Farms with small, steep or wet fields need to spray crops where a tractor cannot go. An agricultural dealer wants to sell them a folding, four-rotor crop-spraying drone from its catalogue. One person takes it to the field in a van, unfolds it without tools, fills it and flies repeated short sorties. Parts must be replaceable one at a time, because blades, arms and nozzles get broken.

It works outdoors in dust, sun and its own spray, and is rinsed with water after use. Electronics must stay dry. The nozzles must stop dripping when the pump stops. The price is in the middle of the market: cost matters, but not more than reliability.

It must take the dealer's field battery: 12 cells, 44.4 V, 16 Ah, 4.1 kg, with a body of 130 × 196 × 78 mm and a 26 mm high handle on top. It must also take standard flat-fan spray tips to ISO 8169, with a 15 mm flange.

| Need | Target or limit |
|---|---|
| Production | 500 a year |
| Liquid carried | 10 L (10 kg) |
| Mass with battery, tank empty | 17 kg at most |
| Flight on one battery, taking off full | 10 minutes |
| Full thrust at 44.4 V | at least 1.5 times the full take-off weight |
| Span over the blade tips | 2.4 m at most |
| Folded, standing on its feet | 800 × 800 mm, 700 mm high at most |
| Time to spray 10 L | 6 minutes at most |
| Swath, nozzles 1.5 m above the crop | at least 3 m |
| Landing with a full tank | 3 g without damage |

The designer's answer:

**1. Rotor size: between the motor and the battery**

I design for 70 N of lift per rotor in hover with a full tank, and for 150 N on each arm, a little more than full throttle would give without the speed limit of section 6. The rotor is 737 mm across and hovers at about 2,900 rpm and 2.6 N m. That is 2.6 × 304 rad/s = 790 W at the shaft, and about 20.5 A.

At equal thrust, power falls and torque rises with diameter.
- A 600 mm rotor would draw about 25 A. With four of them, ten minutes would need 17 Ah from a 16 Ah pack.
- An 877 mm rotor just fits the 2.4 m span with 200 mm between neighbouring blades. It needs about 3.1 N m, so four heavier motors.

With 737 mm, a frameless outrunner kit rated at 2.6 N m and 6 N m peak drives the rotor directly. Full throttle, held to the speed limit, needs about 2.6 × (3,750 / 2,900)² = 4.3 N m. The rotors stand on a 1,393 mm diagonal, which leaves 248 mm between neighbouring discs.

**2. Where 14 kg of liquid and battery go**

The tank hangs between the legs, under the body. The battery lies in a saddle moulded into the tank's top, behind the filler neck, and slides in from the tail over a 15 mm lip. Two straps hold it down.

The alternative is a battery on the canopy. Its handle would then reach about 643 mm, and the satellite receiver would have to stand above that, close to the 700 mm limit.

The saddle has a price: it pushes the liquid's centre 65 mm forward. That puts 98 N × 65 / 985 = 6.5 N on the front pair, or 3 N on each front rotor. At the take-off weight of 286 N estimated below, each then lifts about 75 N, some 7% above the motor's rating, until some 2 L are sprayed.

**3. Arms that fold round the body**

Folding the arms down would leave the motors about 40 mm off the ground, with the nozzles pointing in under the tank among pump and hoses. So each arm folds sideways, 130° about a vertical pin, all four the same way round. A moulded clip stops the folded arm and snaps round it.

The pin is 5 mm thick and stands 20 mm beside the tube's axis, so that the leads keep the middle. The lock is a hand-turned sleeve on a 56 × 3.5 square thread. Screwed up, it pulls the two end faces together; unscrewed, it slides back off the joint.

Vibration could turn the sleeve back until the arm gives way in flight. So a springy finger on the arm's moulded clip drops behind the sleeve once this is done up, and stops it within 0.5 mm, a seventh of a turn, while some two turns of thread still hold. To fold the arm, one lifts the finger by 6 mm and unscrews the sleeve under it. A finger that stays up shows a sleeve that isn't done up. Each finger adds about 3 g.

Bending at 150 N:
- Inner tube, 40 × 1.5 mm, at the outer saddle: 150 × 536.5 mm = 80 N m; over 1,683 mm³ that is 48 MPa.
- Outer tube, 35 × 1 mm, where it leaves the hinge: 150 × 297.5 mm = 45 N m; over 883 mm³ that is 51 MPa.
- Hinge: 150 × 373.5 mm = 56 N m.

Both tubes are 6061-T6, which yields near 240 MPa. The hinge halves are 7075-T6.

**4. A frame of two plates**

Two 2 mm plates of 7075 stand 54 mm apart. Milled saddles and caps between them grip each arm at 105 and 155 mm from the centre. Dowels key the tube at the inner station only, where its bending is low. A post over each leg socket ties both plates, so that neither takes the leg's moment alone.

Carbon laminate and tubes would be lighter. I choose aluminium for its price, provided the dealer accepts the mass.

**5. Legs for a hard landing**

The legs are 20 × 1 mm tubes that lean 20°. At 3 g and 29.1 kg each takes 214 N. At the socket's mouth the lever is 134 mm, if all the weight came from the body: 28.7 N m over 270 mm³ is 106 MPa. The full tank's forward centre adds up to 3 × 98 × 65 / 124 / 2 = 77 N to each front leg, which makes 144 MPa; 6061-T6 yields near 240 MPa. The skids are 554 mm apart.

**6. A closed pod under an open motor**

Varnished motor windings can stand in the open airflow; the speed controller needs a closed room. It sits in a die-cast pod, sealed by a flat gasket, O-rings and rubber bushes pierced for each lead. A thermal pad takes its heat into the cover.

The rotor turns in two sealed 6901 bearings. Each blade folds on a steel sleeve that its bolt clamps solid, so bolt torque does not set the blade's friction; a wave washer does. The blades are moulded in glass-filled nylon. I estimate flutter near 4,500 rpm, only a tenth above the 4,100 that a fresh pack would give, and a thrown blade can injure. So the speed controllers hold each rotor to 3,750 rpm: 4,500 / 3,750 = 1.2, and it still lifts 70 × (3,750 / 2,900)² = 117 N. But moist nylon loses about a third of its stiffness, which could bring flutter down to 4,500 × √(2/3) = 3,670 rpm, below that limit. So the blades need half as much stiffness again, from another material or section, which the model doesn't have yet. A spin test then comes before any flight, with the blades warm and soaked.

**7. Spray from under the rotors**

A separate boom would need its own folding joints. Instead a nozzle hangs under each pod on a rubber-mounted rod and folds with the arm. The tips' slots lie across the flight direction.

One bought diaphragm pump is rated for 5 L/min and 3.5 bar. Four 015 tips pass about 2.4 L/min at 3 bar. A spring-loaded diaphragm at each nozzle shuts near 0.5 bar. The outlet elbow unscrews downward and brings the strainer with it.

**8. Leads and hoses**

Hovering draws 4 × 20.5 + 1.2 = 83 A, through 6 AWG leads to a distribution board. Pairs of 12 AWG run inside the arms. The arms have no fuses of their own, since a blown one would drop the aircraft; pump and power module are fused. The liquid hoses run outside, under the arms.

**How the pieces are made**

- Flat plates: laser-cut, which needs no tooling at 500 a year. The battery plate and canopy brackets are also bent.
- Tubes: sawn, then drilled or slotted where needed.
- Saddles, sockets, clamps and hubs: milled from bar.
- Hinge halves, lock sleeves and motor parts: turned; many are then milled.
- Pod housings and covers: die-cast, since 2,000 of each a year repay a die. They need draft and even walls.
- Tank: rotation-moulded HDPE, whose simple mould suits 500 hollow pieces. Spin-welded bosses and a filler neck carry its threads.
- Shells, blades, tees, clips and nozzles: injection-moulded.
- Flat seals: die-cut.
- Bought: motor kits, bearings, pump, flow meter, fittings, tips, avionics and fasteners.

**Order of assembly**

1. Fit saddles, standoffs, leg sockets and posts to the bottom plate, then the lower shell with its camera, then the distribution board.
2. Insert the legs and slide on the tank clamps.
3. Hang the tank with its pump and battery plate; fit the skids.
4. Build each arm with hinge, pod and motor, clamp its clip where the finger just drops behind the done-up sleeve, and lay it in its saddles.
5. Close the caps and top plate; fit the electronics, mast and canopy.
6. Close the pods; fit drop rods, hoses and propellers, then the battery.

For service, an outer arm comes off its hinge by two pinch screws and a clocking screw, once its leads and hose are freed. A blade comes off when its hub's two bolts and tie plate are removed. A nozzle pulls out of its rod once its band clamp is loosened and its hose freed at the union.

**Check against the brief**

| Target | Verdict |
|---|---|
| 10 L | The tank is shaped for it; to be confirmed by filling |
| 17 kg | **Missed**: by estimate 18.4 kg and 0.7 kg of wiring, together 19.1 kg. Will the dealer accept this? Carbon plates and tubes of the same size would save only about 1 kg of the 2.1 kg excess, at a higher price |
| 10 minutes | 83 A uses 13.9 of 16 Ah, even if the tank stayed full; the extra wiring adds a little; to be flown |
| Thrust 1.5 times | 4 × 117 N against 286 N is 1.64, by estimate, once soaked blades stand 3,750 rpm; to be tested |
| Span 2.4 m | Met: 1,393 + 737 = 2,130 mm |
| Folded size | Met: about 710 × 685 mm, 598 mm high, against 800 × 800 mm and 700 mm |
| 10 L in 6 minutes | 4.2 minutes at 3 bar; hose losses to be tested |
| Swath 3 m | 985 mm plus two half-fans of 2.1 m is 5.3 m in still air; evenness under the rotors to be tested |
| 3 g landing | Leg tubes hold in a level landing, at 144 of 240 MPa; sockets, tees and tank clamps to be tested |
| No drip | To be tested |
| Battery and spray tips | Met: 202 mm between the plate's lips takes the 196 mm pack and two 3 mm pads, the 146 mm saddle takes its 130 mm width, and its handle ends 105 mm below the frame; the nozzle cap's 16.5 mm bore takes the 15 mm flange |
| Dry electronics | To be tested by rinsing |
| Dust, sun and spray | Not shown: polycarbonate, seals and hoses must be weathered and soaked in the dealer's sprays |
| 500 a year | Processes chosen for this number; suppliers' capacity to be confirmed |
| Middle price | Not costed |

The weak spots are the mass, the front motors' small overload and the blades' flutter margin. The hinge joins them: lift asks about 56 N m / 53 mm = 1.1 kN of pull from a sleeve that 3 N m of hand torque preloads to about 0.3 kN. So the faces part, even in hover: 70 × 373.5 / 53 = 0.5 kN. Preload spread round the joint acts at half that lever, so the lock needs over 2.1 kN by hand, perhaps from an over-centre lever, which isn't modelled. Its stiffness and wear then need an endurance test. So does the finger behind the sleeve: a sleeve that has turned back onto it has lost its preload and leaves the hinge up to 0.5 mm of play, and the finger's nylon stays bent for as long as the arm is folded. By estimate the finger also swings at some 130 Hz, near the 97 to 125 Hz at which the blades pass, and a lift of 2.5 mm would free the sleeve; it needs a thicker or shorter bar that swings well above 125 Hz.

Stiffer blades, a stronger hinge lock, a stiffer finger and the tests of all three hold up the release, as a thrown blade or an arm that gives way could bring the aircraft down. For the front motors, the maker must confirm 2.6 × 75 / 70 = 2.8 N m until those 2 L are sprayed, or they need a higher rating. The mass waits for the dealer's answer: if 17 kg must stand, some 1.1 kg has to be found besides the carbon, and the model has neither saving.

design.py (build123d, millimetres) builds the pieces and their assembly, and ends with product, the parts list, where each made piece names the folder of its shop programs. Its other words: bodies: what moves as one, the first standing still; joins: how the copies of a body hold; joints: a tree, each at 0 in the pose drawn; stops: copies that meet at the end of a range; followers: pushed along until they touch; springs: their two ends; order: each copy with the way it comes from, and how far; show: about six seconds of the product at work; limbs: a latch, tab or flap that bends as part of its piece; carries: the load of its use; yearly: how many are made in a year; spec: the ratings, loads, sizes and flows of such a product; drives: what moves each axis; tools: tool points with their payload; balances: it walks, flies, swims or balances; harnesses: wires and cables with their ends, holds and runs, cut to length; tolerances: datums, sizes and fits that matter, by piece. Part 1 of 4:

FILE: design.py
"""Folding four-rotor crop sprayer with a 10 litre tank. The nose points to -y."""

import functools
import math

from build123d import *


# ---------------------------------------------------------------- layout
WHEELBASE = 1393
ROTOR_R = WHEELBASE / 2
ARM_Z = 458  # arm axes and the seam of the shells
ARM_ANGLES = (45, 135, 225, 315)  # rear right, rear left, front left, front right
PROP_ANGLES = (152, 34, 139, 26)
VALVE_ANGLES = (180, 0, 180, 0)  # the way each nozzle's drip valve points
PITCH = {3: 0.5, 4: 0.7, 5: 0.8, 6: 1, 8: 1.25}  # ISO 261 coarse threads
CLEAR = {3: 3.4, 4: 4.5, 5: 5.5}  # ISO 273 clearance holes
TAPPING_PILOT = 2.3  # for ST2.9 screws
VOLTS, ROTOR_AMPS, PUMP_AMPS, MODULE_AMPS = 44.4, 20.5, 1, 0.2  # hovering with a full tank, 70 N a rotor
EDGE = 0.5  # lead-in chamfers
DRAFT, PIN_DRAFT = 1, 0.6
SOFT_FIT, SQUEEZE = 0.025, 0.3  # share by which rubber and foam are tight; what is taken off a flat seal
SLIT, SLIT_SAW_D = 1.5, 40
SOCKET_THREAD, POD_THREAD, MOTOR_THREAD, SHAFT_THREAD = 9.5, 8, 9, 10  # depths of blind threads

# ---------------------------------------------------------------- centre frame
PLATE_T, PLATE_GAP = 2, 54
FLOOR_Z, CEILING_Z = ARM_Z - PLATE_GAP / 2, ARM_Z + PLATE_GAP / 2
TOP_Z = CEILING_Z + PLATE_T
DECK_Z = TOP_Z + PLATE_T
BOTTOM_PLAN = [(84, -152), (146, -90), (146, 90), (84, 152)]
TOP_PLAN = [(81, -152), (141, -92), (141, 92), (81, 152)]
DECK_PLAN = [(43, -97), (84, -56), (84, 56), (43, 97)]
PLATE_CORNER, HATCH_D = 8, 156
DECK_SLOT, DECK_SLOT_X, DECK_SLOT_Y, DECK_NOTCH = (52, 18), 56, 67, (30, 40)
DECK_POST, EDGE_POST, SHELL_SCREW = (25, 89), (40, 126), (66, 143)
GROMMET_X, GROMMET_HOLE, GROMMET_D, GROMMET_LIP = 108, 30, 35, 2
BATTERY_WIRE, ARM_WIRE, PHASE_WIRE, PUMP_BUNDLE, METER_CABLE, THIN_CABLE, COAX = 7.2, 4.6, 3.7, 4.5, 4, 3, 1.8  # across the insulation
LEAD_BITE = 0.2  # by which rubber is tight on a lead, and a grommet in its hole
RIGHT_LEADS = [(-3, -6, BATTERY_WIRE), (-3, 6, BATTERY_WIRE), (7, -5, METER_CABLE)]  # where each grommet is pierced: x, y, diameter
LEFT_LEADS = [(2, 3, PUMP_BUNDLE), (-4, -6, COAX)]
POST_FOOT, POST_FOOT_T, POST_WEB, POST_SCREW_X, POST_WINDOW_D, POST_WINDOWS = (22, 42), 6, 8, 6, 12, (19, 34)
ROOT_STATIONS = (105, 155)
ROOT_T, ROOT_W, ROOT_SPLIT, ROOT_SCREW_Y = 10, 58, 0.5, 24.5
DOWEL_D, DOWEL_L, DOWEL_SEAT = 4, 10, 3.98
PDB_HALF, PDB_CORNER, PDB_T, PDB_POST_H = 50, 16, 2, 14
PDB_HOLES = [(0, 44), (0, -44), (-44, 0), (44, 0)]
PDB_LEAD_HOLES, PDB_LEAD_D = [(22, -7), (22, 7)], 5.4
PDB_Z = FLOOR_Z + PDB_POST_H
BRACKET_T, BRACKET_BEND_R, BRACKET_W, BRACKET_FOOT, BRACKET_LEG = 1.5, 2, 64, 19, 19
BRACKET_HOLE_Y, BRACKET_HOLE_IN, CLINCH_HOLE = 25, 13, 4.2
TAPE_T = 3
CONTROLLER, POWER_MODULE, RADIO = (48, 72, 18), (54, 34, 14), (34, 54, 14)
POWER_MODULE_AT, RADIO_AT = (0, 128), (-110, 0)

# ---------------------------------------------------------------- shells; heights from the seam
BODY_HALF_W, NOSE_Y, TAIL_Y = 151, -186, 166
BODY_PLAN = [(60, NOSE_Y), (BODY_HALF_W, -95), (BODY_HALF_W, 95), (80, TAIL_Y)]
BODY_CORNER, SHELL_WALL, RIM_WALL = 20, 2, 2.8
SHOULDER_Z, SHOULDER_IN = 39, 5
SKIRT_LEAN = math.degrees(math.atan(SHOULDER_IN / SHOULDER_Z))
CANOPY_LEVELS = ((0, 0), (SHOULDER_Z, SHOULDER_IN), (90, 45))  # height, how far in from the plan
SHELL_DEPTH = PLATE_GAP / 2
SHELL_LEVELS = ((-SHELL_DEPTH, 5), (-21, 1.5), (0, 0))
SHELL_ROOM_LEVELS = ((SHELL_WALL - SHELL_DEPTH, 4), (-20.5, 1.5), (0, RIM_WALL - SHELL_WALL))
ROOF_HALF_W, ROOF_FLANK = 165, 14
ROOF_ROWS = [  # y, side ridges' x, crown, depth of the scoops, height at the edge
    (-200, 36, 40, 0.5, 20), (-150, 43, 54, 2, 32), (-95, 50, 68, 6, 37), (-40, 56, 77, 8, 40),
    (20, 59, 81, 9, 41), (75, 58, 74, 8, 39), (130, 52, 60, 4, 33), (180, 45, 42, 0.5, 20)]
FLOOR_OPENING = [(99, -134), (143, -90), (143, 90), (99, 134)]
BOSS_D, SHELL_BOSS_H = 6, 9
SEAM_LIP_H, SEAM_LIP_GAP = 3, 1  # the lower shell's lip stands in a rebate of the canopy, and stops short of each notch
SEAM_LIP_OUTSIDE, SEAM_LIP_INSIDE = ((0, -0.45), (SEAM_LIP_H, -0.25)), ((0, RIM_WALL - SHELL_WALL), (SEAM_LIP_H, 0.75))  # from the wall's inner face
REBATE_LEVELS = ((0, -0.6), (SEAM_LIP_H + 0.2, -0.4))
LEAD_HOLE_AT, LEAD_HOLE_D, LEAD_GROMMET_D = (18, -160), 8, 10
COLLAR_R, COLLAR_D, COLLAR_T, COLLAR_NECK_D, COLLAR_NECK_L = 174, 60, 5, 46, 7
BEZEL_W, BEZEL_H, BEZEL_CORNER, BEZEL_L, BEZEL_DRAFT, BEZEL_EDGE = 108, 48, 18, 36, 3, 5
BEZEL_BACK_Y, BEZEL_UP = -168, 6
BEZEL_SCREW_X, BEZEL_SCREW_IN, BEZEL_PAD_W, BEZEL_PAD_H = 24, 5, 6, 8
LAMP_X, LAMP_D, LENS_D = 34, 17, 14
CAMERA_SCREW_X, CAMERA_SEAT = 17, 18

# ---------------------------------------------------------------- landing gear
SKID_X, SKID_L, SLEEVE_D, SLEEVE_L, SLEEVE_END = 277, 512, 42, 174, 260
SKID_Z = SLEEVE_D / 2
GEAR_D, TUBE_WALL, LIGHT_WALL = 20, 1.5, 1
LEG_LEAN, LEG_Y = 20, 62
LEG_TOP = (FLOOR_Z - PLATE_T - SKID_Z) / math.cos(math.radians(LEG_LEAN))  # along the leg, from the skid
LEG_L = 414
SOCKET_FLOOR = LEG_TOP - LEG_L - GEAR_D / 2
SOCKET_BASE, SOCKET_BASE_H, SOCKET_CORNER, SOCKET_D, SOCKET_L = (28, 46), 16, 4, 27, 42
SOCKET_SCREW, SOCKET_LUG, SOCKET_PINCH, SOCKET_SAW = (7, 17), 22, (-17, -35), (-28, -31)
LUG_W, LUG_FILLET, SPOT_D = 13, 5.2, 7.5
TEE_D, TEE_HALF_L, TEE_H, TEE_SPLIT, TEE_WEB_T, TEE_SCREW = 26, 23, 44, 0.6, 4, (17, 17.5)
TEE_SPOT = 12.3  # seats of the bolt through the skid
PLUG_HEAD, PLUG_L, PLUG_WALL = 3, 12, 2
CLAMP_STATION, CLAMP_H, CLAMP_D, CLAMP_REACH, CLAMP_EAR, CLAMP_SCREW_Y = 276, 22, 27, 26, 7, 18
CLAMP_EAR_END, CLAMP_FOOT_T, CLAMP_CROOK_Y, CLAMP_WINDOW, CLAMP_WINDOW_D = 25, 5, -7, (-17.5, 6), 11

# ---------------------------------------------------------------- tank
TANK_WALL, TANK_EDGE, TANK_BLEND = 3, 20, 7
TANK_BOTTOM_Z, TANK_WAIST_Z, TANK_TOP_Z = 122, 257, 294
INSERT_D, INSERT_L, INSERT_FLANGE_D, INSERT_FLANGE_H = 11, 10, 18, 4  # spin-welded bosses, closed toward the liquid
TANK_GAP = (CLAMP_REACH + INSERT_FLANGE_H) / math.cos(math.radians(LEG_LEAN))  # its shoulders lean with the legs
TANK_FRONT = [(30, TANK_BOTTOM_Z), (105, 161), (152, 226),
              *[(SKID_X - (z - SKID_Z) * math.tan(math.radians(LEG_LEAN)) - TANK_GAP, z) for z in (TANK_WAIST_Z, TANK_TOP_Z)]]
SUMP_Y, TANK_SLOPE, SLOPE_RUN = 25, 25, 125
TANK_SIDE = [(-SUMP_Y, TANK_BOTTOM_Z), (SUMP_Y, TANK_BOTTOM_Z),
             (SUMP_Y + SLOPE_RUN, TANK_BOTTOM_Z + SLOPE_RUN * math.tan(math.radians(TANK_SLOPE))),
             (SUMP_Y + SLOPE_RUN, TANK_TOP_Z), (-288, TANK_TOP_Z), (-288, 225), (-140, 158)]
TANK_PLAN = [(50, -298), (175, -103), (175, 85), (100, 160)]
WELL_HALF_W, WELL_FRONT_Y, WELL_Z, WELL_DRAFT = 73, -100, 210, 2  # the battery's saddle
NECK_Y, TURRET_D, TURRET_Z, NECK_D, NECK_Z, MOUTH_D, NECK_BORE = -190, 140, 324, 118, 344, 110, 104
CAP_D, CAP_H, CAP_WALL, CAP_PITCH, CAP_CORE_D, CAP_RELIEF = 125, 23, 3, 3, 114.7, (118.5, 5)
CAP_RING, CAP_RIBS, VENT_D, GASKET_T = (72, 68, 2), 24, 6, 2
BATTERY, BATTERY_Y, HANDLE, HANDLE_T = (130, 196, 78), 18, (104, 20, 26), 4
TRAY_L, TRAY_SCREW, TRAY_SLOT, TRAY_SLOT_PITCH = 220, (45, 104), (44, 7), 22
LIP_PAD, LIP_PAD_T = (56, 10), 3
TRAY_LIP_W, TRAY_LIP_H, TRAY_LIP_Y, TRAY_BEND_R, TRAY_RELIEF = 60, 15, BATTERY[1] / 2 + LIP_PAD_T, 2, 3
BATTERY_PAD, BATTERY_PAD_T, BATTERY_PAD_Y = (120, 30), 4, 75
TRAY_Z = WELL_Z + INSERT_FLANGE_H
STRAP_W, STRAP_T, STRAP_OFFSET = 25, 2, 35
STRAP_TAIL = [(40, 1), (64, 4), (90, 15), (115, 21), (135, 17), (149, 7)]  # x, height over the battery
PUMP_STATION, PUMP_PLATE, PUMP_PLATE_T, PUMP_PLATE_SCREW, PUMP_SCREW = 88, (108, 76), 4, (46, 30), (18, 31)
PUMP_AXIS, PUMP_INLET_X, PUMP_TEE, PUMP_TEE_HALF, HOSE_GRIP = 28, 58, (33, -46), 18, 12
HOSE_BITE = 0.2  # by which the collet of a push-in fitting is tight on its hose
OUTLET_D, OUTLET_Z, METER_X, FEED_HOSE_D, FEED_HOSE_L, FEED_HOSE_X = 20, 96, 78, 12, 48, 13
OUTLET_SEAL_D, OUTLET_SEAL_T, OUTLET_PITCH, OUTLET_STUD, STRAINER_D, STRAINER_L = 26, 1.5, 1.5, 9, 16, 32
SUMP_HOLE, SUMP_FLANGE_D, SUMP_FLANGE_H = 26, 34, 5
ELBOW_Z = TANK_BOTTOM_Z - SUMP_FLANGE_H - OUTLET_SEAL_T + SQUEEZE
SPLITTER_AT, SPLITTER_IN, SPLITTER_OUT = (181, -20, 200), -18, (7, 15)

# ---------------------------------------------------------------- arms; x runs outward
INNER_D, INNER_L, OUTER_D, OUTER_L = 40, 200, 35, 293
HINGE_R, PIVOT_Y, FOLD = 323, 20, 130
HEAD_D, HEAD_L, SHANK_D, FORK_L, FORK_SEAT, CABLE_BORE, GLUE_GAP = 53, 22, 47, 84, 29, 30, 0.1
KNUCKLE_R, TONGUE_T, TONGUE_PLAY, FORK_SLOT_L = 7, 12, 0.1, 18.5
TONGUE_NOTCH = [(-15, 7.5), (7.6, 7.5), (7.6, 19), (25, 40), (-15, 40)]  # room for the fork's ears
PIN_D, PIN_L, PIN_SEAT, PIN_BORE, PIN_SPOT_D = 5, 24, 5.03, 5.1, 6  # a slip fit with retaining compound leaves the ears unstressed
THROAT_D, FORK_ROOM_D, TONGUE_ROOM_D = 28, 37, 33  # the leads bend over a bevelled throat on each side of the hinge
LOCK_D, LOCK_PITCH, LOCK_FROM, LOCK_END, LOCK_TO, LOCK_TRAVEL = 56, 3.5, 16, 24.5, 26, 48  # square thread 56 x 3.5
LOCK_ROOT_D, LOCK_GROOVE, LOCK_CREST_PLAY, LOCK_FLANK_PLAY = 53.2, 1.85, 0.4, 0.03
LOCK_OUT_D, LOCK_LIP, LOCK_PLAY, LOCK_RELIEF = 63, 5, 0.2, 5.5
FLUTES, FLUTE_D, FLUTE_DEPTH, FLUTE_L = 12, 10.4, 1.5, 28
RING_X, RING_GROOVE_D, RING_GROOVE_W, STOP_SCREW_X = -24.5, 44.8, 2, -78
NECK_OUT_D, TONGUE_SHOULDER, TONGUE_SEAT, TONGUE_L, NECK_FILLET = 42, 30, 32, 76, 8.2
LUG_DROP, PINCH_DROP, SAW_DROP = 28.5, 23.5, 35
TONGUE_PINCH_X, TONGUE_SAW_X, TONGUE_PIN_X = (57, 70), 52, 46
PIN_HOLE_D = 3.1
CLIP_R, CLIP_W, CLIP_WALL, CLIP_SCREW_DROP, CLIP_EYE_DROP, CLIP_LUG_W, HOSE_D = 493, 8, 2.5, 25, 37, 9, 8
HOLDER_R, HOLDER_W, HOLDER_LUG_DROP, HOLDER_SCREW_DROP, STALK_H = 215, 18, 31, 26.5, 10  # the clip for the folded arm
JAW_STATION, JAW_W, JAW_WALL, JAW_WRAP, JAW_HORN = 96, 36, 3, 226, (6, 70)  # 40 N (moist) to 65 N (dry) pull the tube out: 4 to 6 N m at the hinge
FINGER_W, SIDE_FINGER_W, FINGER_DRAFT = 17, 9, 3
CATCH_W, CATCH_Z, CATCH_HOOK_Z, CATCH_ROOT = 10, 32, 26, 12  # the finger behind the lock sleeve: undersides of its bar and hook, and where it bends
MAST_R, MAST_CLAMP_W, MAST_CLAMP_D, MAST_BOSS_H, MAST_LUG_DROP, MAST_PINCH_DROP = 187, 12, 46, 34, 32, 27
MAST_D, MAST_L, STUD_L, SEAT_D, SEAT_T, SEAT_HUB_D, SEAT_H = 8, 82, 8, 50, 2, 12, 9
MAST_FOOT_D, MAST_FOOT_H = 12, 5
RECEIVER_D, RECEIVER_H, RECEIVER_SEAM_Z, RECEIVER_SEAM, WHIP_L = 74, 15, 5.5, 0.8, 62

# ---------------------------------------------------------------- pods; heights from the arm's axis
POD_D, POD_TOP, POD_RIM, POD_WALL, POD_ROOF, CAST_DRAFT = 90, 12, -20, 2.5, 3, 2
POD_MOUTH_X, POD_SEAT_X, POD_NECK_END = -98, HINGE_R + TONGUE_SEAT + OUTER_L - ROTOR_R, -46
POD_PINCH_X, POD_SAW_X, POD_PIN_X, POD_EAR_W = (-92, -78), -74, -62, 10.4
POD_WINDOW_D, POD_WINDOW_Z = 22, -4
BUSH_L, BUSH_LEADS = 5, [(-4.4, 3.5, ARM_WIRE), (4.4, 3.5, ARM_WIRE), (0, -4, THIN_CABLE)]  # y, z and diameter of each lead
POD_BOSS_R, POD_BOSS_D, POD_CENTRE_HOLE, MOTOR_PCD = 38.5, 7, 20, 32
PHASE_R, PHASE_HOLE_D, PHASE_LEAD_R = 31, 14, 3.2
MOTOR_RING, MOTOR_RING_GROOVE = (40, 1.5), (2, 1.15)  # seals the roof round the motor's screws and shaft
SEAL_T, SEAL_BORE, COVER_D, COVER_FOOT_D, COVER_BOTTOM, COVER_RIM_T = 1.5, 69, 88, 74, -28, 2.5
COVER_TOP = POD_RIM - SEAL_T + SQUEEZE
COVER_BOSS_D, COVER_STOP_D = 7.6, 5  # the cover stops on four pads, with its gasket squeezed
ROD_RING, ROD_RING_SEAT = (8, 1.5), (11.1, 1.2)
ESC_Z, ESC_D, ESC_T, PAD_D, PAD_T, PAD_GAP, COVER_HOLLOW_D = -16, 80, 1.6, 44, 1.5, 1.15, 35  # the pad lies under all twelve transistors
ESC_SUPPLY_HOLES, ESC_PHASE_HOLES, ESC_LEAD_D = [(-25, -4.4), (-25, 4.4)], [(29, 7.2), (29, 0), (29, -7.2)], 3
TIP_LAMP_D, TIP_LAMP_HEAD_D, TIP_LAMP_SPOT_D, TIP_LAMP_X, TIP_LAMP_Z = 10, 14, 16, POD_D / 2 - 1, -5
BEARING_BORE, BEARING_D, BEARING_W, RING_SPLIT_D = 12, 24, 6, 15.8  # 6901
SPACER_L, PRELOAD = 15.7, 0.03  # the outer rings are bonded in a J7 bore; the inner spacer is shorter, so the shaft's screw narrows their play
SPACER_BAND = 0.02  # plus or minus, on the length of each spacer
LOWER_BEARING_Z = POD_TOP + 0.3  # never proud of the carrier's base
UPPER_BEARING_Z = LOWER_BEARING_Z + BEARING_W + SPACER_L
STATOR_D, STATOR_BORE, STATOR_H, STATOR_Z, COIL_END = 81, 40, 20, 20, 3.5
CARRIER_D, CARRIER_T, CARRIER_STEP_D, CARRIER_LIP_D, CARRIER_TOP = 88, 3, 45, 21, 42
BELL_D, BELL_TOP, BELL_T, BELL_HUB_D, BELL_HUB_Z = 89, 48, 3, 34, 43
MAGNET_RING_Z, MAGNET_RING_H, MAGNET_RING_BORE = 18, 28.5, 86
WINDOWS, WINDOW_R, WINDOW_D = 6, 29, 20
SHAFT_HEAD_D, SHAFT_HEAD_H, SHAFT_SEAT, RETAINER_T, ABUTMENT_D = 16, 2, 11.96, 2, 15
HUB_L, HUB_W, HUB_T, HUB_PCD, HUB_CBORE_D, HUB_CBORE_H = 86, 30, 6, 25, 6, 3
HUB_TOP, HUB_BOSS_D, HUB_BOSS_H = BELL_TOP + HUB_T, 12, 2  # a boss in a window of the bell lengthens each bolt's thread
BOLT_X, WASHER_D, WASHER_T, SHIM_T, TIE_W, TIE_T = 29, 22, 0.5, 0.3, 24, 3
# Each blade turns on a steel sleeve that is seated in hub and tie plate. The bolt clamps these three, at 4 N m; a wave washer gives the blade its friction.
PIVOT_D, PIVOT_SEAT, PIVOT_SPIGOT_D, PIVOT_BORE, PIVOT_COLLAR, PIVOT_PLAY = 10, 1, 7, 5.2, (15.6, 0.8), 0.03
WAVE_D, WAVE_BORE, WAVE_T, WAVE_FREE, WAVE_FITTED, WAVES = 21, 16, 0.4, 1.4, 1, 3  # 90 N: 0.15 N m on the blade
# A rotor lifts 70 N at 2900 rpm and 2.6 N m. Without a limit it would lift 144 N (4100 rpm, 5.3 N m) on a full pack of 50.4 V, and 118 N at 44.4 V.
SPEED_LIMIT = 3750  # rpm, held by the speed controllers for the blades' sake: 117 N
PROP_D, BLADE_ROOT_D, BLADE_ROOT_T, BLADE_NECK = 737, 30, 6.6, (16, 60)  # along the neck an ellipse turns into the aerofoil
BLADE_Z = HUB_TOP + WASHER_T + BLADE_ROOT_T / 2
SHIM_Z = BLADE_Z + BLADE_ROOT_T / 2 + WASHER_T
TIE_Z = SHIM_Z + SHIM_T + WAVE_FITTED
BLADE_ROWS = [  # from the bolt, leading edge, trailing edge, pitch angle, thickness, height of the leading edge
    (7, 12.5, -12.5, 0, 6.2, 0), (16, 15, -16, 1, 6.3, 0.2), (28, 16.5, -20.5, 9, 6.4, 2.8), (45, 19, -27, 17, 6.6, 5.2),
    (70, 23, -36, 20, 6.7, 6.3), (110, 24, -37, 19, 6.6, 7.7), (160, 23, -35, 16.5, 5.9, 8.2), (210, 20, -32, 14, 4.8, 8.7),
    (260, 17, -28, 12, 3.4, 9.3), (305, 13, -23, 10.5, 2.2, 9.8), (PROP_D / 2 - BOLT_X, 4, -15, 9.5, 1.4, 10)]
TRAILING_LAND, GATE_FLAT = 0.7, 0.2

# ---------------------------------------------------------------- drop rods and nozzles
MOUNT_D, MOUNT_T, MOUNT_SPIGOT_L, MOUNT_BORE, MOUNT_BORE_L = 38, 9, 15, 14, 20
BOOT_D, BOOT_L, DROP_TOP, DROP_L = 26, 49, -62, 101
DROP_SLOT, DROP_SLOT_Z, DROP_SLIT_L, BAND_W = (22, 7), -37, 14, 9
VALVE_Z = -184
STEM_D, STEM_BORE, STEM_TOP, STEM_BOTTOM, SPIGOT_L = 18, 11, DROP_TOP - DROP_L - VALVE_Z, -32, 12
SPIGOT_D, STEM_NOSE = GEAR_D - 2 * LIGHT_WALL - 0.1, (16, 3.5)  # the plain nose passes the lead of the cap's thread
INLET_D, INLET_PITCH, INLET_THREAD = 12, 1, 10
DIVIDER, PORT_D, PORT_Z, VALVE_NECK_W = (2.2, 4), 3, 6, 9
VALVE_D, VALVE_FROM, VALVE_FACE, VALVE_ROOM_D, VALVE_FLOOR, VALVE_SEAT_D = 24, 10, 22.5, 15.5, 12.5, 7
NOZZLE_PITCH, VALVE_THREAD, VALVE_CAP_THREAD, SPRAY_CAP_THREAD = 1.5, (12, 18), 9.2, 12  # cut after moulding
VALVE_CAP_D, VALVE_CAP_FROM, VALVE_CAP_STEP, VALVE_NOSE_D, VALVE_CAP_END = 29, 12, 29.5, 15, 42
DIAPHRAGM_D, DIAPHRAGM_T, PLUNGER_D, PLUNGER_T, PLUNGER_STEM, PLUNGER_L = 19.8, 1.5, 12, 2, 4, 17
DIAPHRAGM_SEAT_D, PLUNGER_GUIDE_D, VALVE_LIFT, VALVE_CAP_DISH = 20, 3.7, 1, 2
VALVE_SHOULDER = VALVE_FACE + DIAPHRAGM_T - SQUEEZE  # the cap stops on the body's rim with the diaphragm squeezed
SPRING_D, SPRING_WIRE, SPRING_L, SPRING_FREE = 7, 0.7, 13.5, 19.5  # 5.6 N: the valve opens at 0.5 bar
SPRAY_CAP_D, SPRAY_CAP_TOP, SPRAY_CAP_END, SPRAY_NOSE_D, SPRAY_WING = 24, -20, -45, 16, 31
TIP_FLANGE_D, TIP_FLANGE_T, TIP_D, TIP_L = 15, 2, 11, 19  # ISO 8169 spray tip
TIP_SEAL = (16, 9, 1.5)
REDUCER_AT, REDUCER_LEAN, REDUCER_L, REDUCER_D, DROP_HOSE_D = (-29, -79), 45, 38, 13, 6
RELEASE_L = 3  # the collars at the union's two ends

# ---------------------------------------------------------------- round pieces: (diameter, place along the axis)
FORK_OUTSIDE = [(SHANK_D - 2 * EDGE, -FORK_L), (SHANK_D, EDGE - FORK_L), (SHANK_D, -HEAD_L), (HEAD_D - 2 * EDGE, -HEAD_L),
                (HEAD_D, EDGE - HEAD_L), (HEAD_D, KNUCKLE_R + EDGE)]
FORK_INSIDE = [(INNER_D + GLUE_GAP + 2 * EDGE, -FORK_L), (INNER_D + GLUE_GAP, EDGE - FORK_L), (INNER_D + GLUE_GAP, -FORK_SEAT),
               (FORK_ROOM_D, -FORK_SEAT), (FORK_ROOM_D, -10), (THROAT_D, -3), (THROAT_D, -1), (CABLE_BORE, 0), (CABLE_BORE, KNUCKLE_R + EDGE)]
TONGUE_OUTSIDE = [(HEAD_D, -KNUCKLE_R - EDGE), (HEAD_D, LOCK_FROM), (LOCK_D, LOCK_FROM + 1.5), (LOCK_D, LOCK_END),
                  (HEAD_D, LOCK_END), (HEAD_D, TONGUE_SHOULDER)]
TONGUE_INSIDE = [(CABLE_BORE, -KNUCKLE_R - EDGE), (CABLE_BORE, 0), (THROAT_D, 1), (THROAT_D, 3), (TONGUE_ROOM_D, 10), (TONGUE_ROOM_D, TONGUE_SEAT),
                 (OUTER_D, TONGUE_SEAT), (OUTER_D, TONGUE_L - EDGE), (OUTER_D + 2 * EDGE, TONGUE_L)]
LOCK_BACK = -HEAD_L - LOCK_LIP
LOCK_OUTSIDE = [(LOCK_OUT_D - 6, LOCK_BACK), (LOCK_OUT_D, LOCK_BACK + 3), (LOCK_OUT_D, LOCK_TO - 1.5), (LOCK_OUT_D - 3, LOCK_TO)]
LOCK_INSIDE = [(SHANK_D + LOCK_PLAY, LOCK_BACK), (SHANK_D + LOCK_PLAY, -HEAD_L - EDGE), (SHANK_D + LOCK_PLAY + 2 * EDGE, -HEAD_L),
               (HEAD_D + LOCK_PLAY, -HEAD_L), (HEAD_D + LOCK_PLAY, LOCK_FROM - LOCK_RELIEF), (LOCK_D + 1, LOCK_FROM - LOCK_RELIEF),
               (LOCK_D + 1, LOCK_FROM), (LOCK_ROOT_D + LOCK_CREST_PLAY, LOCK_FROM), (LOCK_ROOT_D + LOCK_CREST_PLAY, LOCK_END), (LOCK_D + 1, LOCK_TO)]
NUT_GROOVE_X = LOCK_FROM + LOCK_FLANK_PLAY - LOCK_GROOVE  # done up, the sleeve bears on the outer flanks
LIP_Z = UPPER_BEARING_Z + BEARING_W
CARRIER_OUTSIDE = [(CARRIER_D, POD_TOP), (CARRIER_D, POD_TOP + CARRIER_T), (CARRIER_STEP_D, POD_TOP + CARRIER_T), (CARRIER_STEP_D, STATOR_Z),
                   (STATOR_BORE - 0.04, STATOR_Z), (STATOR_BORE - 0.04, CARRIER_TOP - 1), (STATOR_BORE - 2, CARRIER_TOP)]
CARRIER_INSIDE = [(BEARING_D + 2 * EDGE, POD_TOP), (BEARING_D, POD_TOP + EDGE), (BEARING_D, LIP_Z), (CARRIER_LIP_D, LIP_Z), (CARRIER_LIP_D, CARRIER_TOP)]
BELL_RIM_Z = MAGNET_RING_Z + MAGNET_RING_H
BELL_OUTSIDE = [(ABUTMENT_D, LIP_Z), (ABUTMENT_D, BELL_HUB_Z), (BELL_HUB_D, BELL_HUB_Z), (BELL_HUB_D + 3, BELL_TOP - BELL_T - EDGE),
                (MAGNET_RING_BORE - 0.04, BELL_TOP - BELL_T - EDGE), (MAGNET_RING_BORE - 0.04, BELL_RIM_Z), (BELL_D, BELL_RIM_Z),
                (BELL_D, BELL_TOP)]
BELL_INSIDE = [(SHAFT_SEAT, LIP_Z), (SHAFT_SEAT, BELL_TOP - EDGE), (SHAFT_SEAT + 2 * EDGE, BELL_TOP)]
SHAFT_END = LOWER_BEARING_Z + EDGE
SHAFT_OUTSIDE = [(BEARING_BORE - 2 * EDGE, SHAFT_END), (BEARING_BORE, SHAFT_END + 1), (BEARING_BORE, BELL_TOP), (SHAFT_HEAD_D - 0.05, BELL_TOP),
                 (SHAFT_HEAD_D - 0.05, BELL_TOP + SHAFT_HEAD_H)]
PIVOT_OUTSIDE = [(PIVOT_D - 0.4, HUB_TOP - PIVOT_SEAT), (PIVOT_D - PIVOT_PLAY, HUB_TOP - PIVOT_SEAT + 0.2), (PIVOT_D - PIVOT_PLAY, TIE_Z - PIVOT_COLLAR[1]),
                 (PIVOT_COLLAR[0], TIE_Z - PIVOT_COLLAR[1]), (PIVOT_COLLAR[0], TIE_Z), (PIVOT_SPIGOT_D - PIVOT_PLAY, TIE_Z),
                 (PIVOT_SPIGOT_D - PIVOT_PLAY, TIE_Z + TIE_T - 0.8), (PIVOT_SPIGOT_D - 0.6, TIE_Z + TIE_T - EDGE)]
MOUNT_OUTSIDE = [(GEAR_D - 2, -MOUNT_T - MOUNT_SPIGOT_L), (GEAR_D, 1 - MOUNT_T - MOUNT_SPIGOT_L), (GEAR_D, -MOUNT_T), (MOUNT_D - 6, -MOUNT_T),
                 (MOUNT_D, 3 - MOUNT_T), (MOUNT_D, 0)]
MOUNT_STUD = [(4.5, 0), (4.5, 2), (6, 2), (6, 9.3), (4.6, 10)]  # M6 with its relief
MAST_STUD = [(4.5, 0), (4.5, 2), (6, 2), (6, STUD_L - 0.7), (4.6, STUD_L)]  # M6 with its relief
SEAT_OUTSIDE = [(SEAT_HUB_D, 0), (SEAT_HUB_D, SEAT_H - SEAT_T - 2), (SEAT_HUB_D + 4, SEAT_H - SEAT_T), (SEAT_D, SEAT_H - SEAT_T), (SEAT_D, SEAT_H)]

UP, DOWN = (0, 0, 1), (0, 0, -1)
ON_BASE = (Align.CENTER, Align.CENTER, Align.MIN)


# ================================================================ features
def both(half):
    """An outline from its right half."""
    return list(half) + [(-x, y) for x, y in half[::-1]]


def corners(at):
    return [(at[0] * i, at[1] * j) for i, j in ((1, 1), (-1, 1), (-1, -1), (1, -1))]


def ring_of(radius, count, start=45):
    return [(radius * math.cos(a), radius * math.sin(a)) for a in (math.radians(start + 360 * k / count) for k in range(count))]


def outline(points, plane=Plane.XY, inset=0, radius=0):
    with BuildSketch(plane) as sketch:
        turning = sum(a[0] * b[1] - a[1] * b[0] for a, b in zip(points, [*points[1:], points[0]]))
        Polygon(*(points if turning > 0 else points[::-1]), align=None)
        if inset:
            offset(amount=-inset, kind=Kind.INTERSECTION)
        if radius:
            fillet(sketch.vertices(), radius)
    return sketch.sketch


def half_section(outside, inside=None, along="Z"):
    """What is revolved to give a round piece."""
    points = [*outside, *(inside or [(0, outside[0][1]), (0, outside[-1][1])])[::-1]]
    return outline([(d / 2, s) for d, s in points], Plane.XZ) if along == "Z" else outline([(s, d / 2) for d, s in points])


def rod(at, along, d, length, mode=Mode.ADD, draft=0):
    with Locations(Plane(at, z_dir=along)):
        if draft:
            Cone(d / 2, d / 2 - length * math.tan(math.radians(draft)), length, align=ON_BASE, mode=mode)
        else:
            Cylinder(d / 2, length, align=ON_BASE, mode=mode)


def hole(at, along, d, depth, draft=0):
    rod(at, along, d, depth, Mode.SUBTRACT, draft)


def pilot_depth(d, depth):
    return depth + 3 * PITCH[d]


def tapped(at, along, d, depth):
    """A blind thread, with its core hole three pitches deeper."""
    hole(at, along, d, depth)
    hole(at, along, round(d - PITCH[d], 1), pilot_depth(d, depth))


def block(x, y, z, mode=Mode.ADD):
    with Locations((x[0], y[0], z[0])):
        Box(x[1] - x[0], y[1] - y[0], z[1] - z[0], align=(Align.MIN,) * 3, mode=mode)


def sawn_slit(start, end):
    """The sweep of a slitting saw between two (x, z) places of its centre."""
    with BuildSketch(Plane.XZ) as sketch:
        SlotCenterPoint(((start[0] + end[0]) / 2, (start[1] + end[1]) / 2), end, SLIT_SAW_D)
    return sketch.sketch


def lugged_ring(d, down, up=0, blend=LUG_FILLET, plane=Plane.XY):
    """A clamp's outline: a round with a pinch lug below it, and perhaps a boss above."""
    with BuildSketch(plane) as sketch:
        Circle(d / 2)
        with Locations((0, (up - down) / 2)):
            RectangleRounded(LUG_W, up + down, 1)
        fillet([v for v in sketch.vertices() if abs(abs(v.X) - LUG_W / 2) < 1e-6 and abs(v.Y) < d / 2], blend)
    return sketch.sketch


def make_ring(d, bore, length):
    with BuildPart() as part:
        with BuildSketch():
            Circle(d / 2)
            if bore:
                Circle(bore / 2, mode=Mode.SUBTRACT)
        extrude(amount=length)
    return part.part


# ================================================================ places
ARMS = [Pos(0, 0, ARM_Z) * Rot(0, 0, a) for a in ARM_ANGLES]
HINGES = [arm * Pos(HINGE_R, 0, 0) for arm in ARMS]
PODS = [arm * Pos(ROTOR_R, 0, 0) for arm in ARMS]
BUSHES = [pod * Pos(POD_SEAT_X, 0, POD_WINDOW_Z) for pod in PODS]
ROTORS = [Pos(pod.position) * Rot(0, 0, a) for pod, a in zip(PODS, PROP_ANGLES)]
BOLTS = [rotor * Rot(0, 0, a) * Pos(BOLT_X, 0, 0) for rotor in ROTORS for a in (0, 180)]
NOZZLES = [Pos(pod.position) * Pos(0, 0, VALVE_Z) * Rot(0, 0, a) for pod, a in zip(PODS, VALVE_ANGLES)]
REDUCERS = [pod * Pos(REDUCER_AT[0], 0, REDUCER_AT[1]) * Rot(0, -REDUCER_LEAN, 0) for pod in PODS]
ROOTS = [arm * Pos(r, 0, 0) for arm in ARMS for r in ROOT_STATIONS]
SIDES = [Rot(0, 0, 0), Rot(0, 0, 180)]
LEGS = [side * Pos(SKID_X, y, SKID_Z) * Rot(0, -LEG_LEAN, 0) for side in SIDES for y in (-LEG_Y, LEG_Y)]  # z up the leg, x outward
SOCKETS = [leg * Pos(0, 0, LEG_TOP) for leg in LEGS]
SOCKET_FACE = Rot(0, LEG_LEAN, 0)
SOCKET_SCREWS = [socket * SOCKET_FACE * Pos(x, y, 0) for socket in SOCKETS for x, y in corners(SOCKET_SCREW)]
CLAMPS = [leg * Pos(0, 0, CLAMP_STATION) * Rot(180 * (k % 2), 0, 0) for k, leg in enumerate(LEGS)]
ALONG_X, ALONG_Y, OVER = Rot(0, 90, 0), Rot(-90, 0, 0), Rot(180, 0, 0)
PUMP_SEAT = Pos(0, SUMP_Y, TANK_BOTTOM_Z) * Rot(TANK_SLOPE, 0, 0) * Pos(0, PUMP_STATION, 0) * OVER
PUMP = PUMP_SEAT * Pos(0, 0, INSERT_FLANGE_H + PUMP_PLATE_T)
CLAMP_INSERTS = [clamp * Pos(-CLAMP_REACH - INSERT_FLANGE_H, y, 0) * ALONG_X for clamp in CLAMPS for y in (CLAMP_SCREW_Y, -CLAMP_SCREW_Y)]
TRAY_INSERTS = [Pos(x, BATTERY_Y + y, WELL_Z) for x, y in corners(TRAY_SCREW)]
PUMP_INSERTS = [PUMP_SEAT * Pos(x, y, 0) for x, y in corners(PUMP_PLATE_SCREW)]
INSERTS = CLAMP_INSERTS + TRAY_INSERTS + PUMP_INSERTS
POSTS = [Pos(socket.position) * Pos(0, 0, PLATE_T) for socket in SOCKETS]
POST_SCREWS = [(post.position.X + x, post.position.Y) for post in POSTS for x in (-POST_SCREW_X, POST_SCREW_X)]
FOLDED_TUBE = Pos(HINGE_R - HOLDER_R, PIVOT_Y) * Rot(0, 0, FOLD) * Pos(JAW_STATION, -PIVOT_Y)  # from the arm clip; x along the tube, y into the jaw
BRACKET_IN = SHELL_WALL + SHELL_DEPTH * SHOULDER_IN / SHOULDER_Z
BRACKETS = [Rot(0, 0, a) * Pos(wall - BRACKET_IN, 0, CEILING_Z) for a, wall in ((0, BODY_HALF_W), (180, BODY_HALF_W), (90, TAIL_Y))]
BRACKET_FACES = [Rot(0, -SKIRT_LEAN, 0) * Pos(0, y, -BRACKET_HOLE_IN) * ALONG_X for y in (-BRACKET_HOLE_Y, BRACKET_HOLE_Y)]
CANOPY_SCREWS = [bracket * face * Pos(0, 0, SHELL_WALL) for bracket in BRACKETS for face in BRACKET_FACES]
BRACKET_HOLES = BRACKET_FACES + [Pos(-BRACKET_HOLE_IN, y, 0) for y in (-BRACKET_HOLE_Y, BRACKET_HOLE_Y)]
BRACKET_SCREWS = [tuple((bracket * foot).position)[:2] for bracket in BRACKETS for foot in BRACKET_HOLES[2:]]
SEAM = Pos(0, 0, ARM_Z)
NOSE = Pos(0, BEZEL_BACK_Y, BEZEL_UP) * Rot(90, 0, 0)  # on the shells: z forward, y up
MAST, WHIP = ARMS[3] * Pos(MAST_R, 0, 0), ARMS[1] * Pos(MAST_R, 0, 0)
SPLITTERS = [Pos(s * SPLITTER_AT[0], *SPLITTER_AT[1:]) for s in (1, -1)]


# ================================================================ centre frame
def make_bottom_plate():
    with BuildPart() as part:
        with BuildSketch():
            add(outline(both(BOTTOM_PLAN), radius=PLATE_CORNER))
            with Locations(root_screw_places() + [(p.position.X, p.position.Y) for p in SOCKET_SCREWS]):
                Circle(CLEAR[4] / 2, mode=Mode.SUBTRACT)
            with Locations(corners(DECK_POST) + corners(EDGE_POST) + corners(SHELL_SCREW) + PDB_HOLES):
                Circle(CLEAR[3] / 2, mode=Mode.SUBTRACT)
            with Locations((GROMMET_X, 0), (-GROMMET_X, 0)):
                Circle(GROMMET_HOLE / 2, mode=Mode.SUBTRACT)
        extrude(amount=PLATE_T)
    return part.part


def root_screw_places():
    return [tuple((root * Pos(0, y, 0)).position)[:2] for root in ROOTS for y in (-ROOT_SCREW_Y, ROOT_SCREW_Y)]


def make_top_plate():
    with BuildPart() as part:
        with BuildSketch():
            add(outline(both(TOP_PLAN), radius=PLATE_CORNER))
            Circle(HATCH_D / 2, mode=Mode.SUBTRACT)
            with Locations(root_screw_places() + POST_SCREWS):
                Circle(CLEAR[4] / 2, mode=Mode.SUBTRACT)
            with Locations(corners(DECK_POST) + corners(EDGE_POST) + BRACKET_SCREWS):
                Circle(CLEAR[3] / 2, mode=Mode.SUBTRACT)
        extrude(amount=PLATE_T)
        hatch = part.edges().filter_by(GeomType.CIRCLE).group_by(SortBy.RADIUS)[-1]
        chamfer(hatch, EDGE)  # leads lie on its rim
    return part.part


def make_deck():
    with BuildPart() as part:
        with BuildSketch():
            add(outline(both(DECK_PLAN), radius=PLATE_CORNER))
            with Locations(corners(DECK_POST)):
                Circle(CLEAR[3] / 2, mode=Mode.SUBTRACT)
            with Locations((0, DECK_SLOT_Y), (0, -DECK_SLOT_Y)):
                SlotOverall(*DECK_SLOT, mode=Mode.SUBTRACT)
            with Locations((DECK_SLOT_X, 0), (-DECK_SLOT_X, 0)):
                SlotOverall(*DECK_SLOT, rotation=90, mode=Mode.SUBTRACT)
            with Locations((0, DECK_SLOT_Y)):
                Rectangle(*DECK_NOTCH, align=(Align.CENTER, Align.MIN), mode=Mode.SUBTRACT)
        extrude(amount=PLATE_T)
    return part.part


def root_section():
    with BuildSketch(Plane.YZ) as sketch:
        with Locations((0, -ROOT_SPLIT / 2)):
            Rectangle(ROOT_W, (PLATE_GAP - ROOT_SPLIT) / 2, align=(Align.CENTER, Align.MAX))
        Circle(INNER_D / 2, mode=Mode.SUBTRACT)
    return sketch.sketch


def make_root_saddle():
    with BuildPart() as part:
        extrude(root_section(), ROOT_T / 2, both=True)
        for y in (-ROOT_SCREW_Y, ROOT_SCREW_Y):
            hole((0, y, 0), DOWN, 4, PLATE_GAP)
        hole((0, 0, 0), DOWN, DOWEL_SEAT, PLATE_GAP)
    return part.part


def make_root_cap():
    with BuildPart() as part:
        extrude(root_section(), ROOT_T / 2, both=True)
        for y in (-ROOT_SCREW_Y, ROOT_SCREW_Y):
            hole((0, y, 0), DOWN, CLEAR[4], PLATE_GAP)
        hole((0, 0, 0), DOWN, DOWEL_SEAT, PLATE_GAP)
    return part.part


def post_section():
    with BuildSketch(Plane.YZ) as sketch:
        Rectangle(POST_FOOT[1], POST_FOOT_T, align=(Align.CENTER, Align.MIN))
        Rectangle(POST_WEB, PLATE_GAP, align=(Align.CENTER, Align.MIN))
        fillet(sketch.vertices().sort_by_distance((0, POST_FOOT_T, 0))[:2], LUG_FILLET)
    return sketch.sketch


def make_leg_post():
    with BuildPart() as part:  # stands over a leg's socket, and hands the leg's moment to both plates
        extrude(post_section(), POST_FOOT[0] / 2, both=True)
        for x, y in corners(SOCKET_SCREW):
            hole((x, y, 0), UP, CLEAR[4], POST_FOOT_T)
        for x in (-POST_SCREW_X, POST_SCREW_X):
            tapped((x, 0, PLATE_GAP), DOWN, 4, SOCKET_THREAD)
        for z in POST_WINDOWS:
            hole((0, -POST_WEB, z), (0, 1, 0), POST_WINDOW_D, 2 * POST_WEB)
    return part.part


def make_canopy_bracket():
    lean = math.radians(SKIRT_LEAN)
    tip = Vector(math.sin(lean), -math.cos(lean)) * BRACKET_LEG
    inner_tip = tip - Vector(math.cos(lean), math.sin(lean)) * BRACKET_T
    crook = (-BRACKET_T * math.tan(math.pi / 4 - lean / 2), -BRACKET_T)
    with BuildPart() as part:
        with BuildSketch(Plane.XZ) as sketch:
            Polygon((-BRACKET_FOOT, 0), (-BRACKET_FOOT, -BRACKET_T), crook, inner_tip, tip, (0, 0), align=None)
            fillet(sketch.vertices().sort_by_distance((*crook, 0))[0], BRACKET_BEND_R)
            fillet(sketch.vertices().sort_by_distance((0, 0, 0))[0], BRACKET_BEND_R + BRACKET_T)
        extrude(amount=BRACKET_W / 2, both=True)
        for face in BRACKET_HOLES:
            hole(face.position, -face.z_axis.direction, CLINCH_HOLE, BRACKET_T + 1)
    return part.part


def pdb_outline():
    return both([(PDB_CORNER, -PDB_HALF), (PDB_HALF, -PDB_CORNER), (PDB_HALF, PDB_CORNER), (PDB_CORNER, PDB_HALF)])


def make_distribution_board():
    with BuildPart() as part:
        extrude(outline(pdb_outline()), PDB_T)
        for x, y in PDB_HOLES:
            hole((x, y, 0), UP, 3.2, PDB_T)
        for x, y in PDB_LEAD_HOLES:
            hole((x, y, 0), UP, PDB_LEAD_D, PDB_T)
    return part.part


# ================================================================ shells
def skirt(levels, wall=0):
    with BuildPart() as part:
        loft([outline(both(BODY_PLAN), Plane.XY.offset(z), inset + wall, BODY_CORNER - wall) for z, inset in levels], ruled=True)
    return part.part


def roof_section(y, ridge, crown, relief, edge, wall):
    """Three ridges with a scoop between each two, and a rounded shoulder on each side."""
    top, crest, foot = crown - wall, crown - wall - 2, crown - wall - 3 - relief
    with BuildSketch(Plane.XZ.offset(-y)) as sketch:
        with BuildLine():
            for s in (1, -1):
                Spline((0, top), (s * ridge / 2, top - 0.5 - 0.7 * relief), (s * ridge, crest))
                Spline((s * ridge, crest), (s * (ridge + ROOF_FLANK / 2), crest - 0.5 - 0.7 * relief), (s * (ridge + ROOF_FLANK), foot))
                Spline((s * (ridge + ROOF_FLANK), foot), (s * (ridge + ROOF_FLANK + ROOF_HALF_W) / 2, 0.68 * foot + 0.32 * (edge - wall)),
                       (s * ROOF_HALF_W, edge - wall))
            Polyline((ROOF_HALF_W, edge - wall), (ROOF_HALF_W, -10), (-ROOF_HALF_W, -10), (-ROOF_HALF_W, edge - wall))
        make_face()
    return sketch.sketch


@functools.cache
def canopy_body(wall=0):
    with BuildPart() as part:
        loft([roof_section(*row, 1.1 * wall) for row in ROOF_ROWS])
        add(skirt(CANOPY_LEVELS, wall), mode=Mode.INTERSECT)
    return part.part


def bezel_body(inset=0):
    with BuildPart() as part:
        with BuildSketch():
            RectangleRounded(BEZEL_W - 2 * inset, BEZEL_H - 2 * inset, BEZEL_CORNER - inset)
        extrude(amount=BEZEL_L - inset, taper=BEZEL_DRAFT)
        fillet(part.edges().group_by(Axis.Z)[-1], BEZEL_EDGE - inset)
    return part.part


@functools.cache
def shell_notches():
    """Room in both shells for the four arm collars and the nose bezel."""
    with BuildPart() as part:
        for x, y in ring_of(1, 4):
            rod((x * (COLLAR_R - 10), y * (COLLAR_R - 10), 0), (x, y, 0), COLLAR_NECK_D, 20)
        add(NOSE * bezel_body(-0.2))
    return part.part


def make_canopy():
    with BuildPart() as part:
        add(canopy_body())
        add(canopy_body(SHELL_WALL), mode=Mode.SUBTRACT)
        add(skirt(REBATE_LEVELS, SHELL_WALL), mode=Mode.SUBTRACT)
        add(shell_notches(), mode=Mode.SUBTRACT)
        for screw in CANOPY_SCREWS:
            hole((SEAM.inverse() * screw * Pos(0, 0, 1)).position, -screw.z_axis.direction, CLEAR[3], 2 * SHELL_WALL)
    return part.part


BEZEL_POST_TOP = BEZEL_UP - BEZEL_H / 2


@functools.cache
def shell_room():
    """The inside of the lower shell, with its openings, less its bosses."""
    with BuildPart() as part:
        add(skirt(SHELL_ROOM_LEVELS, SHELL_WALL))
        add(shell_notches())
        extrude(outline(both(FLOOR_OPENING), Plane.XY.offset(-SHELL_DEPTH - 1), radius=3), SHELL_WALL + 2)
        for x, y in corners(SHELL_SCREW):
            rod((x, y, -SHELL_DEPTH), UP, BOSS_D + 0.4, SHELL_BOSS_H, Mode.SUBTRACT, DRAFT)
            rod((x, y, -SHELL_DEPTH - 1), UP, TAPPING_PILOT, SHELL_BOSS_H + 2)
        for x in (-BEZEL_SCREW_X, BEZEL_SCREW_X):
            rod((x, BEZEL_BACK_Y - BEZEL_SCREW_IN, -SHELL_DEPTH), UP, BOSS_D + 1, SHELL_DEPTH + BEZEL_POST_TOP, Mode.SUBTRACT, DRAFT)
            rod((x, BEZEL_BACK_Y - BEZEL_SCREW_IN, -SHELL_DEPTH - 1), UP, CLEAR[3], SHELL_BOSS_H + 2)
        rod((*LEAD_HOLE_AT, -SHELL_DEPTH - 1), UP, LEAD_HOLE_D, SHELL_WALL + 2)
    return part.part


def seam_lip():
    with BuildPart() as part:
        add(skirt(SEAM_LIP_OUTSIDE, SHELL_WALL))
        add(skirt(SEAM_LIP_INSIDE, SHELL_WALL), mode=Mode.SUBTRACT)
        with PolarLocations(COLLAR_R, 4, ARM_ANGLES[0]):
            Box(COLLAR_D / 2, COLLAR_NECK_D + 2 * SEAM_LIP_GAP, SEAM_LIP_H, align=ON_BASE, mode=Mode.SUBTRACT)
        with Locations((0, NOSE_Y)):
            Box(BEZEL_W + 2 * SEAM_LIP_GAP, BEZEL_L, SEAM_LIP_H, align=ON_BASE, mode=Mode.SUBTRACT)
    return part.part


def make_lower_shell():
    with BuildPart() as part:
        add(skirt(SHELL_LEVELS))
        add(shell_room(), mode=Mode.SUBTRACT)
        add(seam_lip())
    return part.part


@functools.cache
def bezel_room():
    with BuildPart() as part:
        add(bezel_body(SHELL_WALL))
        for s in (1, -1):
            rod((s * CAMERA_SCREW_X, 0, BEZEL_L), DOWN, BOSS_D + 0.4, BEZEL_L - CAMERA_SEAT, Mode.SUBTRACT, DRAFT)
            rod((s * CAMERA_SCREW_X, 0, CAMERA_SEAT), UP, TAPPING_PILOT + 0.1, 14, draft=PIN_DRAFT)
            with BuildSketch(Plane.XY.offset(-1)):
                with Locations((s * BEZEL_SCREW_X, -BEZEL_H / 2)):
                    Rectangle(BEZEL_PAD_W - 1, 2 * BEZEL_PAD_H)
            extrude(amount=BEZEL_L, taper=-DRAFT / 2, mode=Mode.SUBTRACT)
            rod((s * LAMP_X, 0, BEZEL_L), DOWN, LAMP_D, SHELL_WALL + 1)
        rod((0, 0, BEZEL_L), DOWN, LENS_D, SHELL_WALL + 1)
    return part.part

def make_nose_bezel():
    with BuildPart() as part:
        add(bezel_body())
        add(bezel_room(), mode=Mode.SUBTRACT)
        for s in (1, -1):
            hole((s * BEZEL_SCREW_X, -BEZEL_H / 2, BEZEL_SCREW_IN), (0, 1, 0), TAPPING_PILOT, BEZEL_PAD_H + 2)
    return part.part


COLLAR_OUTSIDE = [(COLLAR_NECK_D, -COLLAR_NECK_L), (COLLAR_NECK_D, 0), (COLLAR_D, 0), (COLLAR_D - 1, COLLAR_T - 2), (COLLAR_D - 5, COLLAR_T)]


def make_arm_collar():
    with BuildPart() as part:
        revolve(half_section(COLLAR_OUTSIDE, [(INNER_D * (1 - SOFT_FIT), -COLLAR_NECK_L), (INNER_D * (1 - SOFT_FIT), COLLAR_T)]), Axis.Z)
    return part.part


# ================================================================ landing gear
def socket_section():
    return lugged_ring(SOCKET_D, SOCKET_LUG, plane=Plane.XY.rotated((0, 0, -90)))


def socket_base():
    with BuildSketch() as sketch:
        RectangleRounded(*SOCKET_BASE, SOCKET_CORNER)
        with Locations((-SOCKET_LUG / 2, 0)):
            RectangleRounded(SOCKET_LUG, LUG_W, 1)
        fillet([v for v in sketch.vertices() if abs(v.X + SOCKET_BASE[0] / 2) < 1e-6 and abs(v.Y) < LUG_W], LUG_FILLET)
    return sketch.sketch


def pinch_hole(x, z, d=4):
    """Across a lug, from +y: a spot face, clearance as far as the slit, and thread beyond it."""
    hole((x, LUG_W / 2, z), (0, 1, 0), SPOT_D, 30)
    hole((x, 0, z), (0, 1, 0), CLEAR[d], LUG_W)
    hole((x, 0, z), (0, -1, 0), d, LUG_W)


def make_leg_socket():
    with BuildPart() as part:
        extrude(socket_base(), SOCKET_BASE_H, both=True)
        extrude(socket_section(), -SOCKET_L)
        split(bisect_by=Plane(SOCKET_FACE), keep=Keep.BOTTOM)
        hole((0, 0, -SOCKET_FLOOR), DOWN, GEAR_D, SOCKET_L)
        hole((0, 0, -SOCKET_L), UP, GEAR_D + 2 * EDGE, 2 * EDGE, 45)
        extrude(sawn_slit((SOCKET_SAW[0], -2 * SOCKET_L), SOCKET_SAW), SLIT / 2, both=True, mode=Mode.SUBTRACT)
        pinch_hole(*SOCKET_PINCH)
        for x, y in corners(SOCKET_SCREW):
            tapped((SOCKET_FACE * Pos(x, y, 0)).position, -SOCKET_FACE.z_axis.direction, 4, SOCKET_THREAD)
    return part.part


def make_leg():
    return make_ring(GEAR_D, GEAR_D - 2 * LIGHT_WALL, LEG_L)


def make_skid():
    with BuildPart() as part:
        add(make_ring(GEAR_D, GEAR_D - 2 * TUBE_WALL, SKID_L))
        for y in (-LEG_Y, LEG_Y):
            hole((-GEAR_D, 0, SKID_L / 2 + y), (1, 0, 0), PIN_HOLE_D, 2 * GEAR_D)
    return part.part


def make_skid_sleeve():
    return make_ring(SLEEVE_D, GEAR_D * (1 - SOFT_FIT), SLEEVE_L)


def tee_room():
    with BuildPart() as part:
        rod((0, -2 * TEE_HALF_L, 0), (0, 1, 0), GEAR_D, 4 * TEE_HALF_L)
        rod((0, 0, GEAR_D / 4), UP, GEAR_D, 2 * TEE_H)
    return part.part


def tee_limits():
    with BuildPart() as part:
        extrude(outline(both([(TEE_HALF_L, -TEE_D), (TEE_HALF_L, TEE_H)]), Plane.YZ.offset(TEE_SPLIT / 2)), TEE_D, taper=DRAFT)
    return part.part


def make_tee_half():
    face = Plane.YZ.offset(TEE_SPLIT / 2)
    with BuildPart() as part:
        rod((0, -2 * TEE_HALF_L, 0), (0, 1, 0), TEE_D, 4 * TEE_HALF_L)
        rod((0, 0, 0), UP, TEE_D - 0.4, 2 * TEE_H)
        web = both([(TEE_HALF_L - 1, 0), (TEE_HALF_L - 1, TEE_SCREW[1] + 4), (GEAR_D / 2, TEE_H - 8)])
        extrude(outline(web, face), TEE_WEB_T - TEE_SPLIT / 2, taper=DRAFT)
        add(tee_limits(), mode=Mode.INTERSECT)
        add(tee_room(), mode=Mode.SUBTRACT)
        for s in (1, -1):
            hole((0, s * TEE_SCREW[0], TEE_SCREW[1]), (1, 0, 0), CLEAR[3], TEE_D)
        hole((0, 0, 0), (1, 0, 0), CLEAR[3], TEE_D)
        hole((TEE_SPOT, 0, 0), (1, 0, 0), SPOT_D, TEE_D)
    return part.part


PLUG_D = GEAR_D - 2 * TUBE_WALL + 0.5
PLUG_OUTSIDE = [(PLUG_D - 1.5, -PLUG_L), (PLUG_D, -3), (PLUG_D, 0), (GEAR_D - 0.4, 0), (GEAR_D - 1, PLUG_HEAD - 1), (GEAR_D - 4, PLUG_HEAD)]


def make_skid_plug():
    with BuildPart() as part:
        revolve(half_section(PLUG_OUTSIDE), Axis.Z)
        hole((0, 0, -PLUG_L), UP, PLUG_D - 2 * PLUG_WALL, PLUG_L + PLUG_HEAD - PLUG_WALL, DRAFT)
    return part.part


def tank_clamp_section():
    """Its foot takes two of the tank's bosses, one on each side of the leg."""
    crook = (CLAMP_FOOT_T - CLAMP_REACH, CLAMP_CROOK_Y)
    with BuildSketch() as sketch:
        Circle(CLAMP_D / 2)
        Polygon((CLAMP_EAR, 0), (CLAMP_EAR, CLAMP_EAR_END), (-CLAMP_REACH, CLAMP_EAR_END), (-CLAMP_REACH, -CLAMP_EAR_END),
                (crook[0], -CLAMP_EAR_END), crook, (0, crook[1]), align=None)
        fillet([v for v in sketch.vertices() if abs(Vector(v).length - CLAMP_D / 2) < 1e-6 and v.X < CLAMP_D / 2 - 1 or Vector(v) == Vector(crook)], LUG_FILLET)
    return sketch.sketch
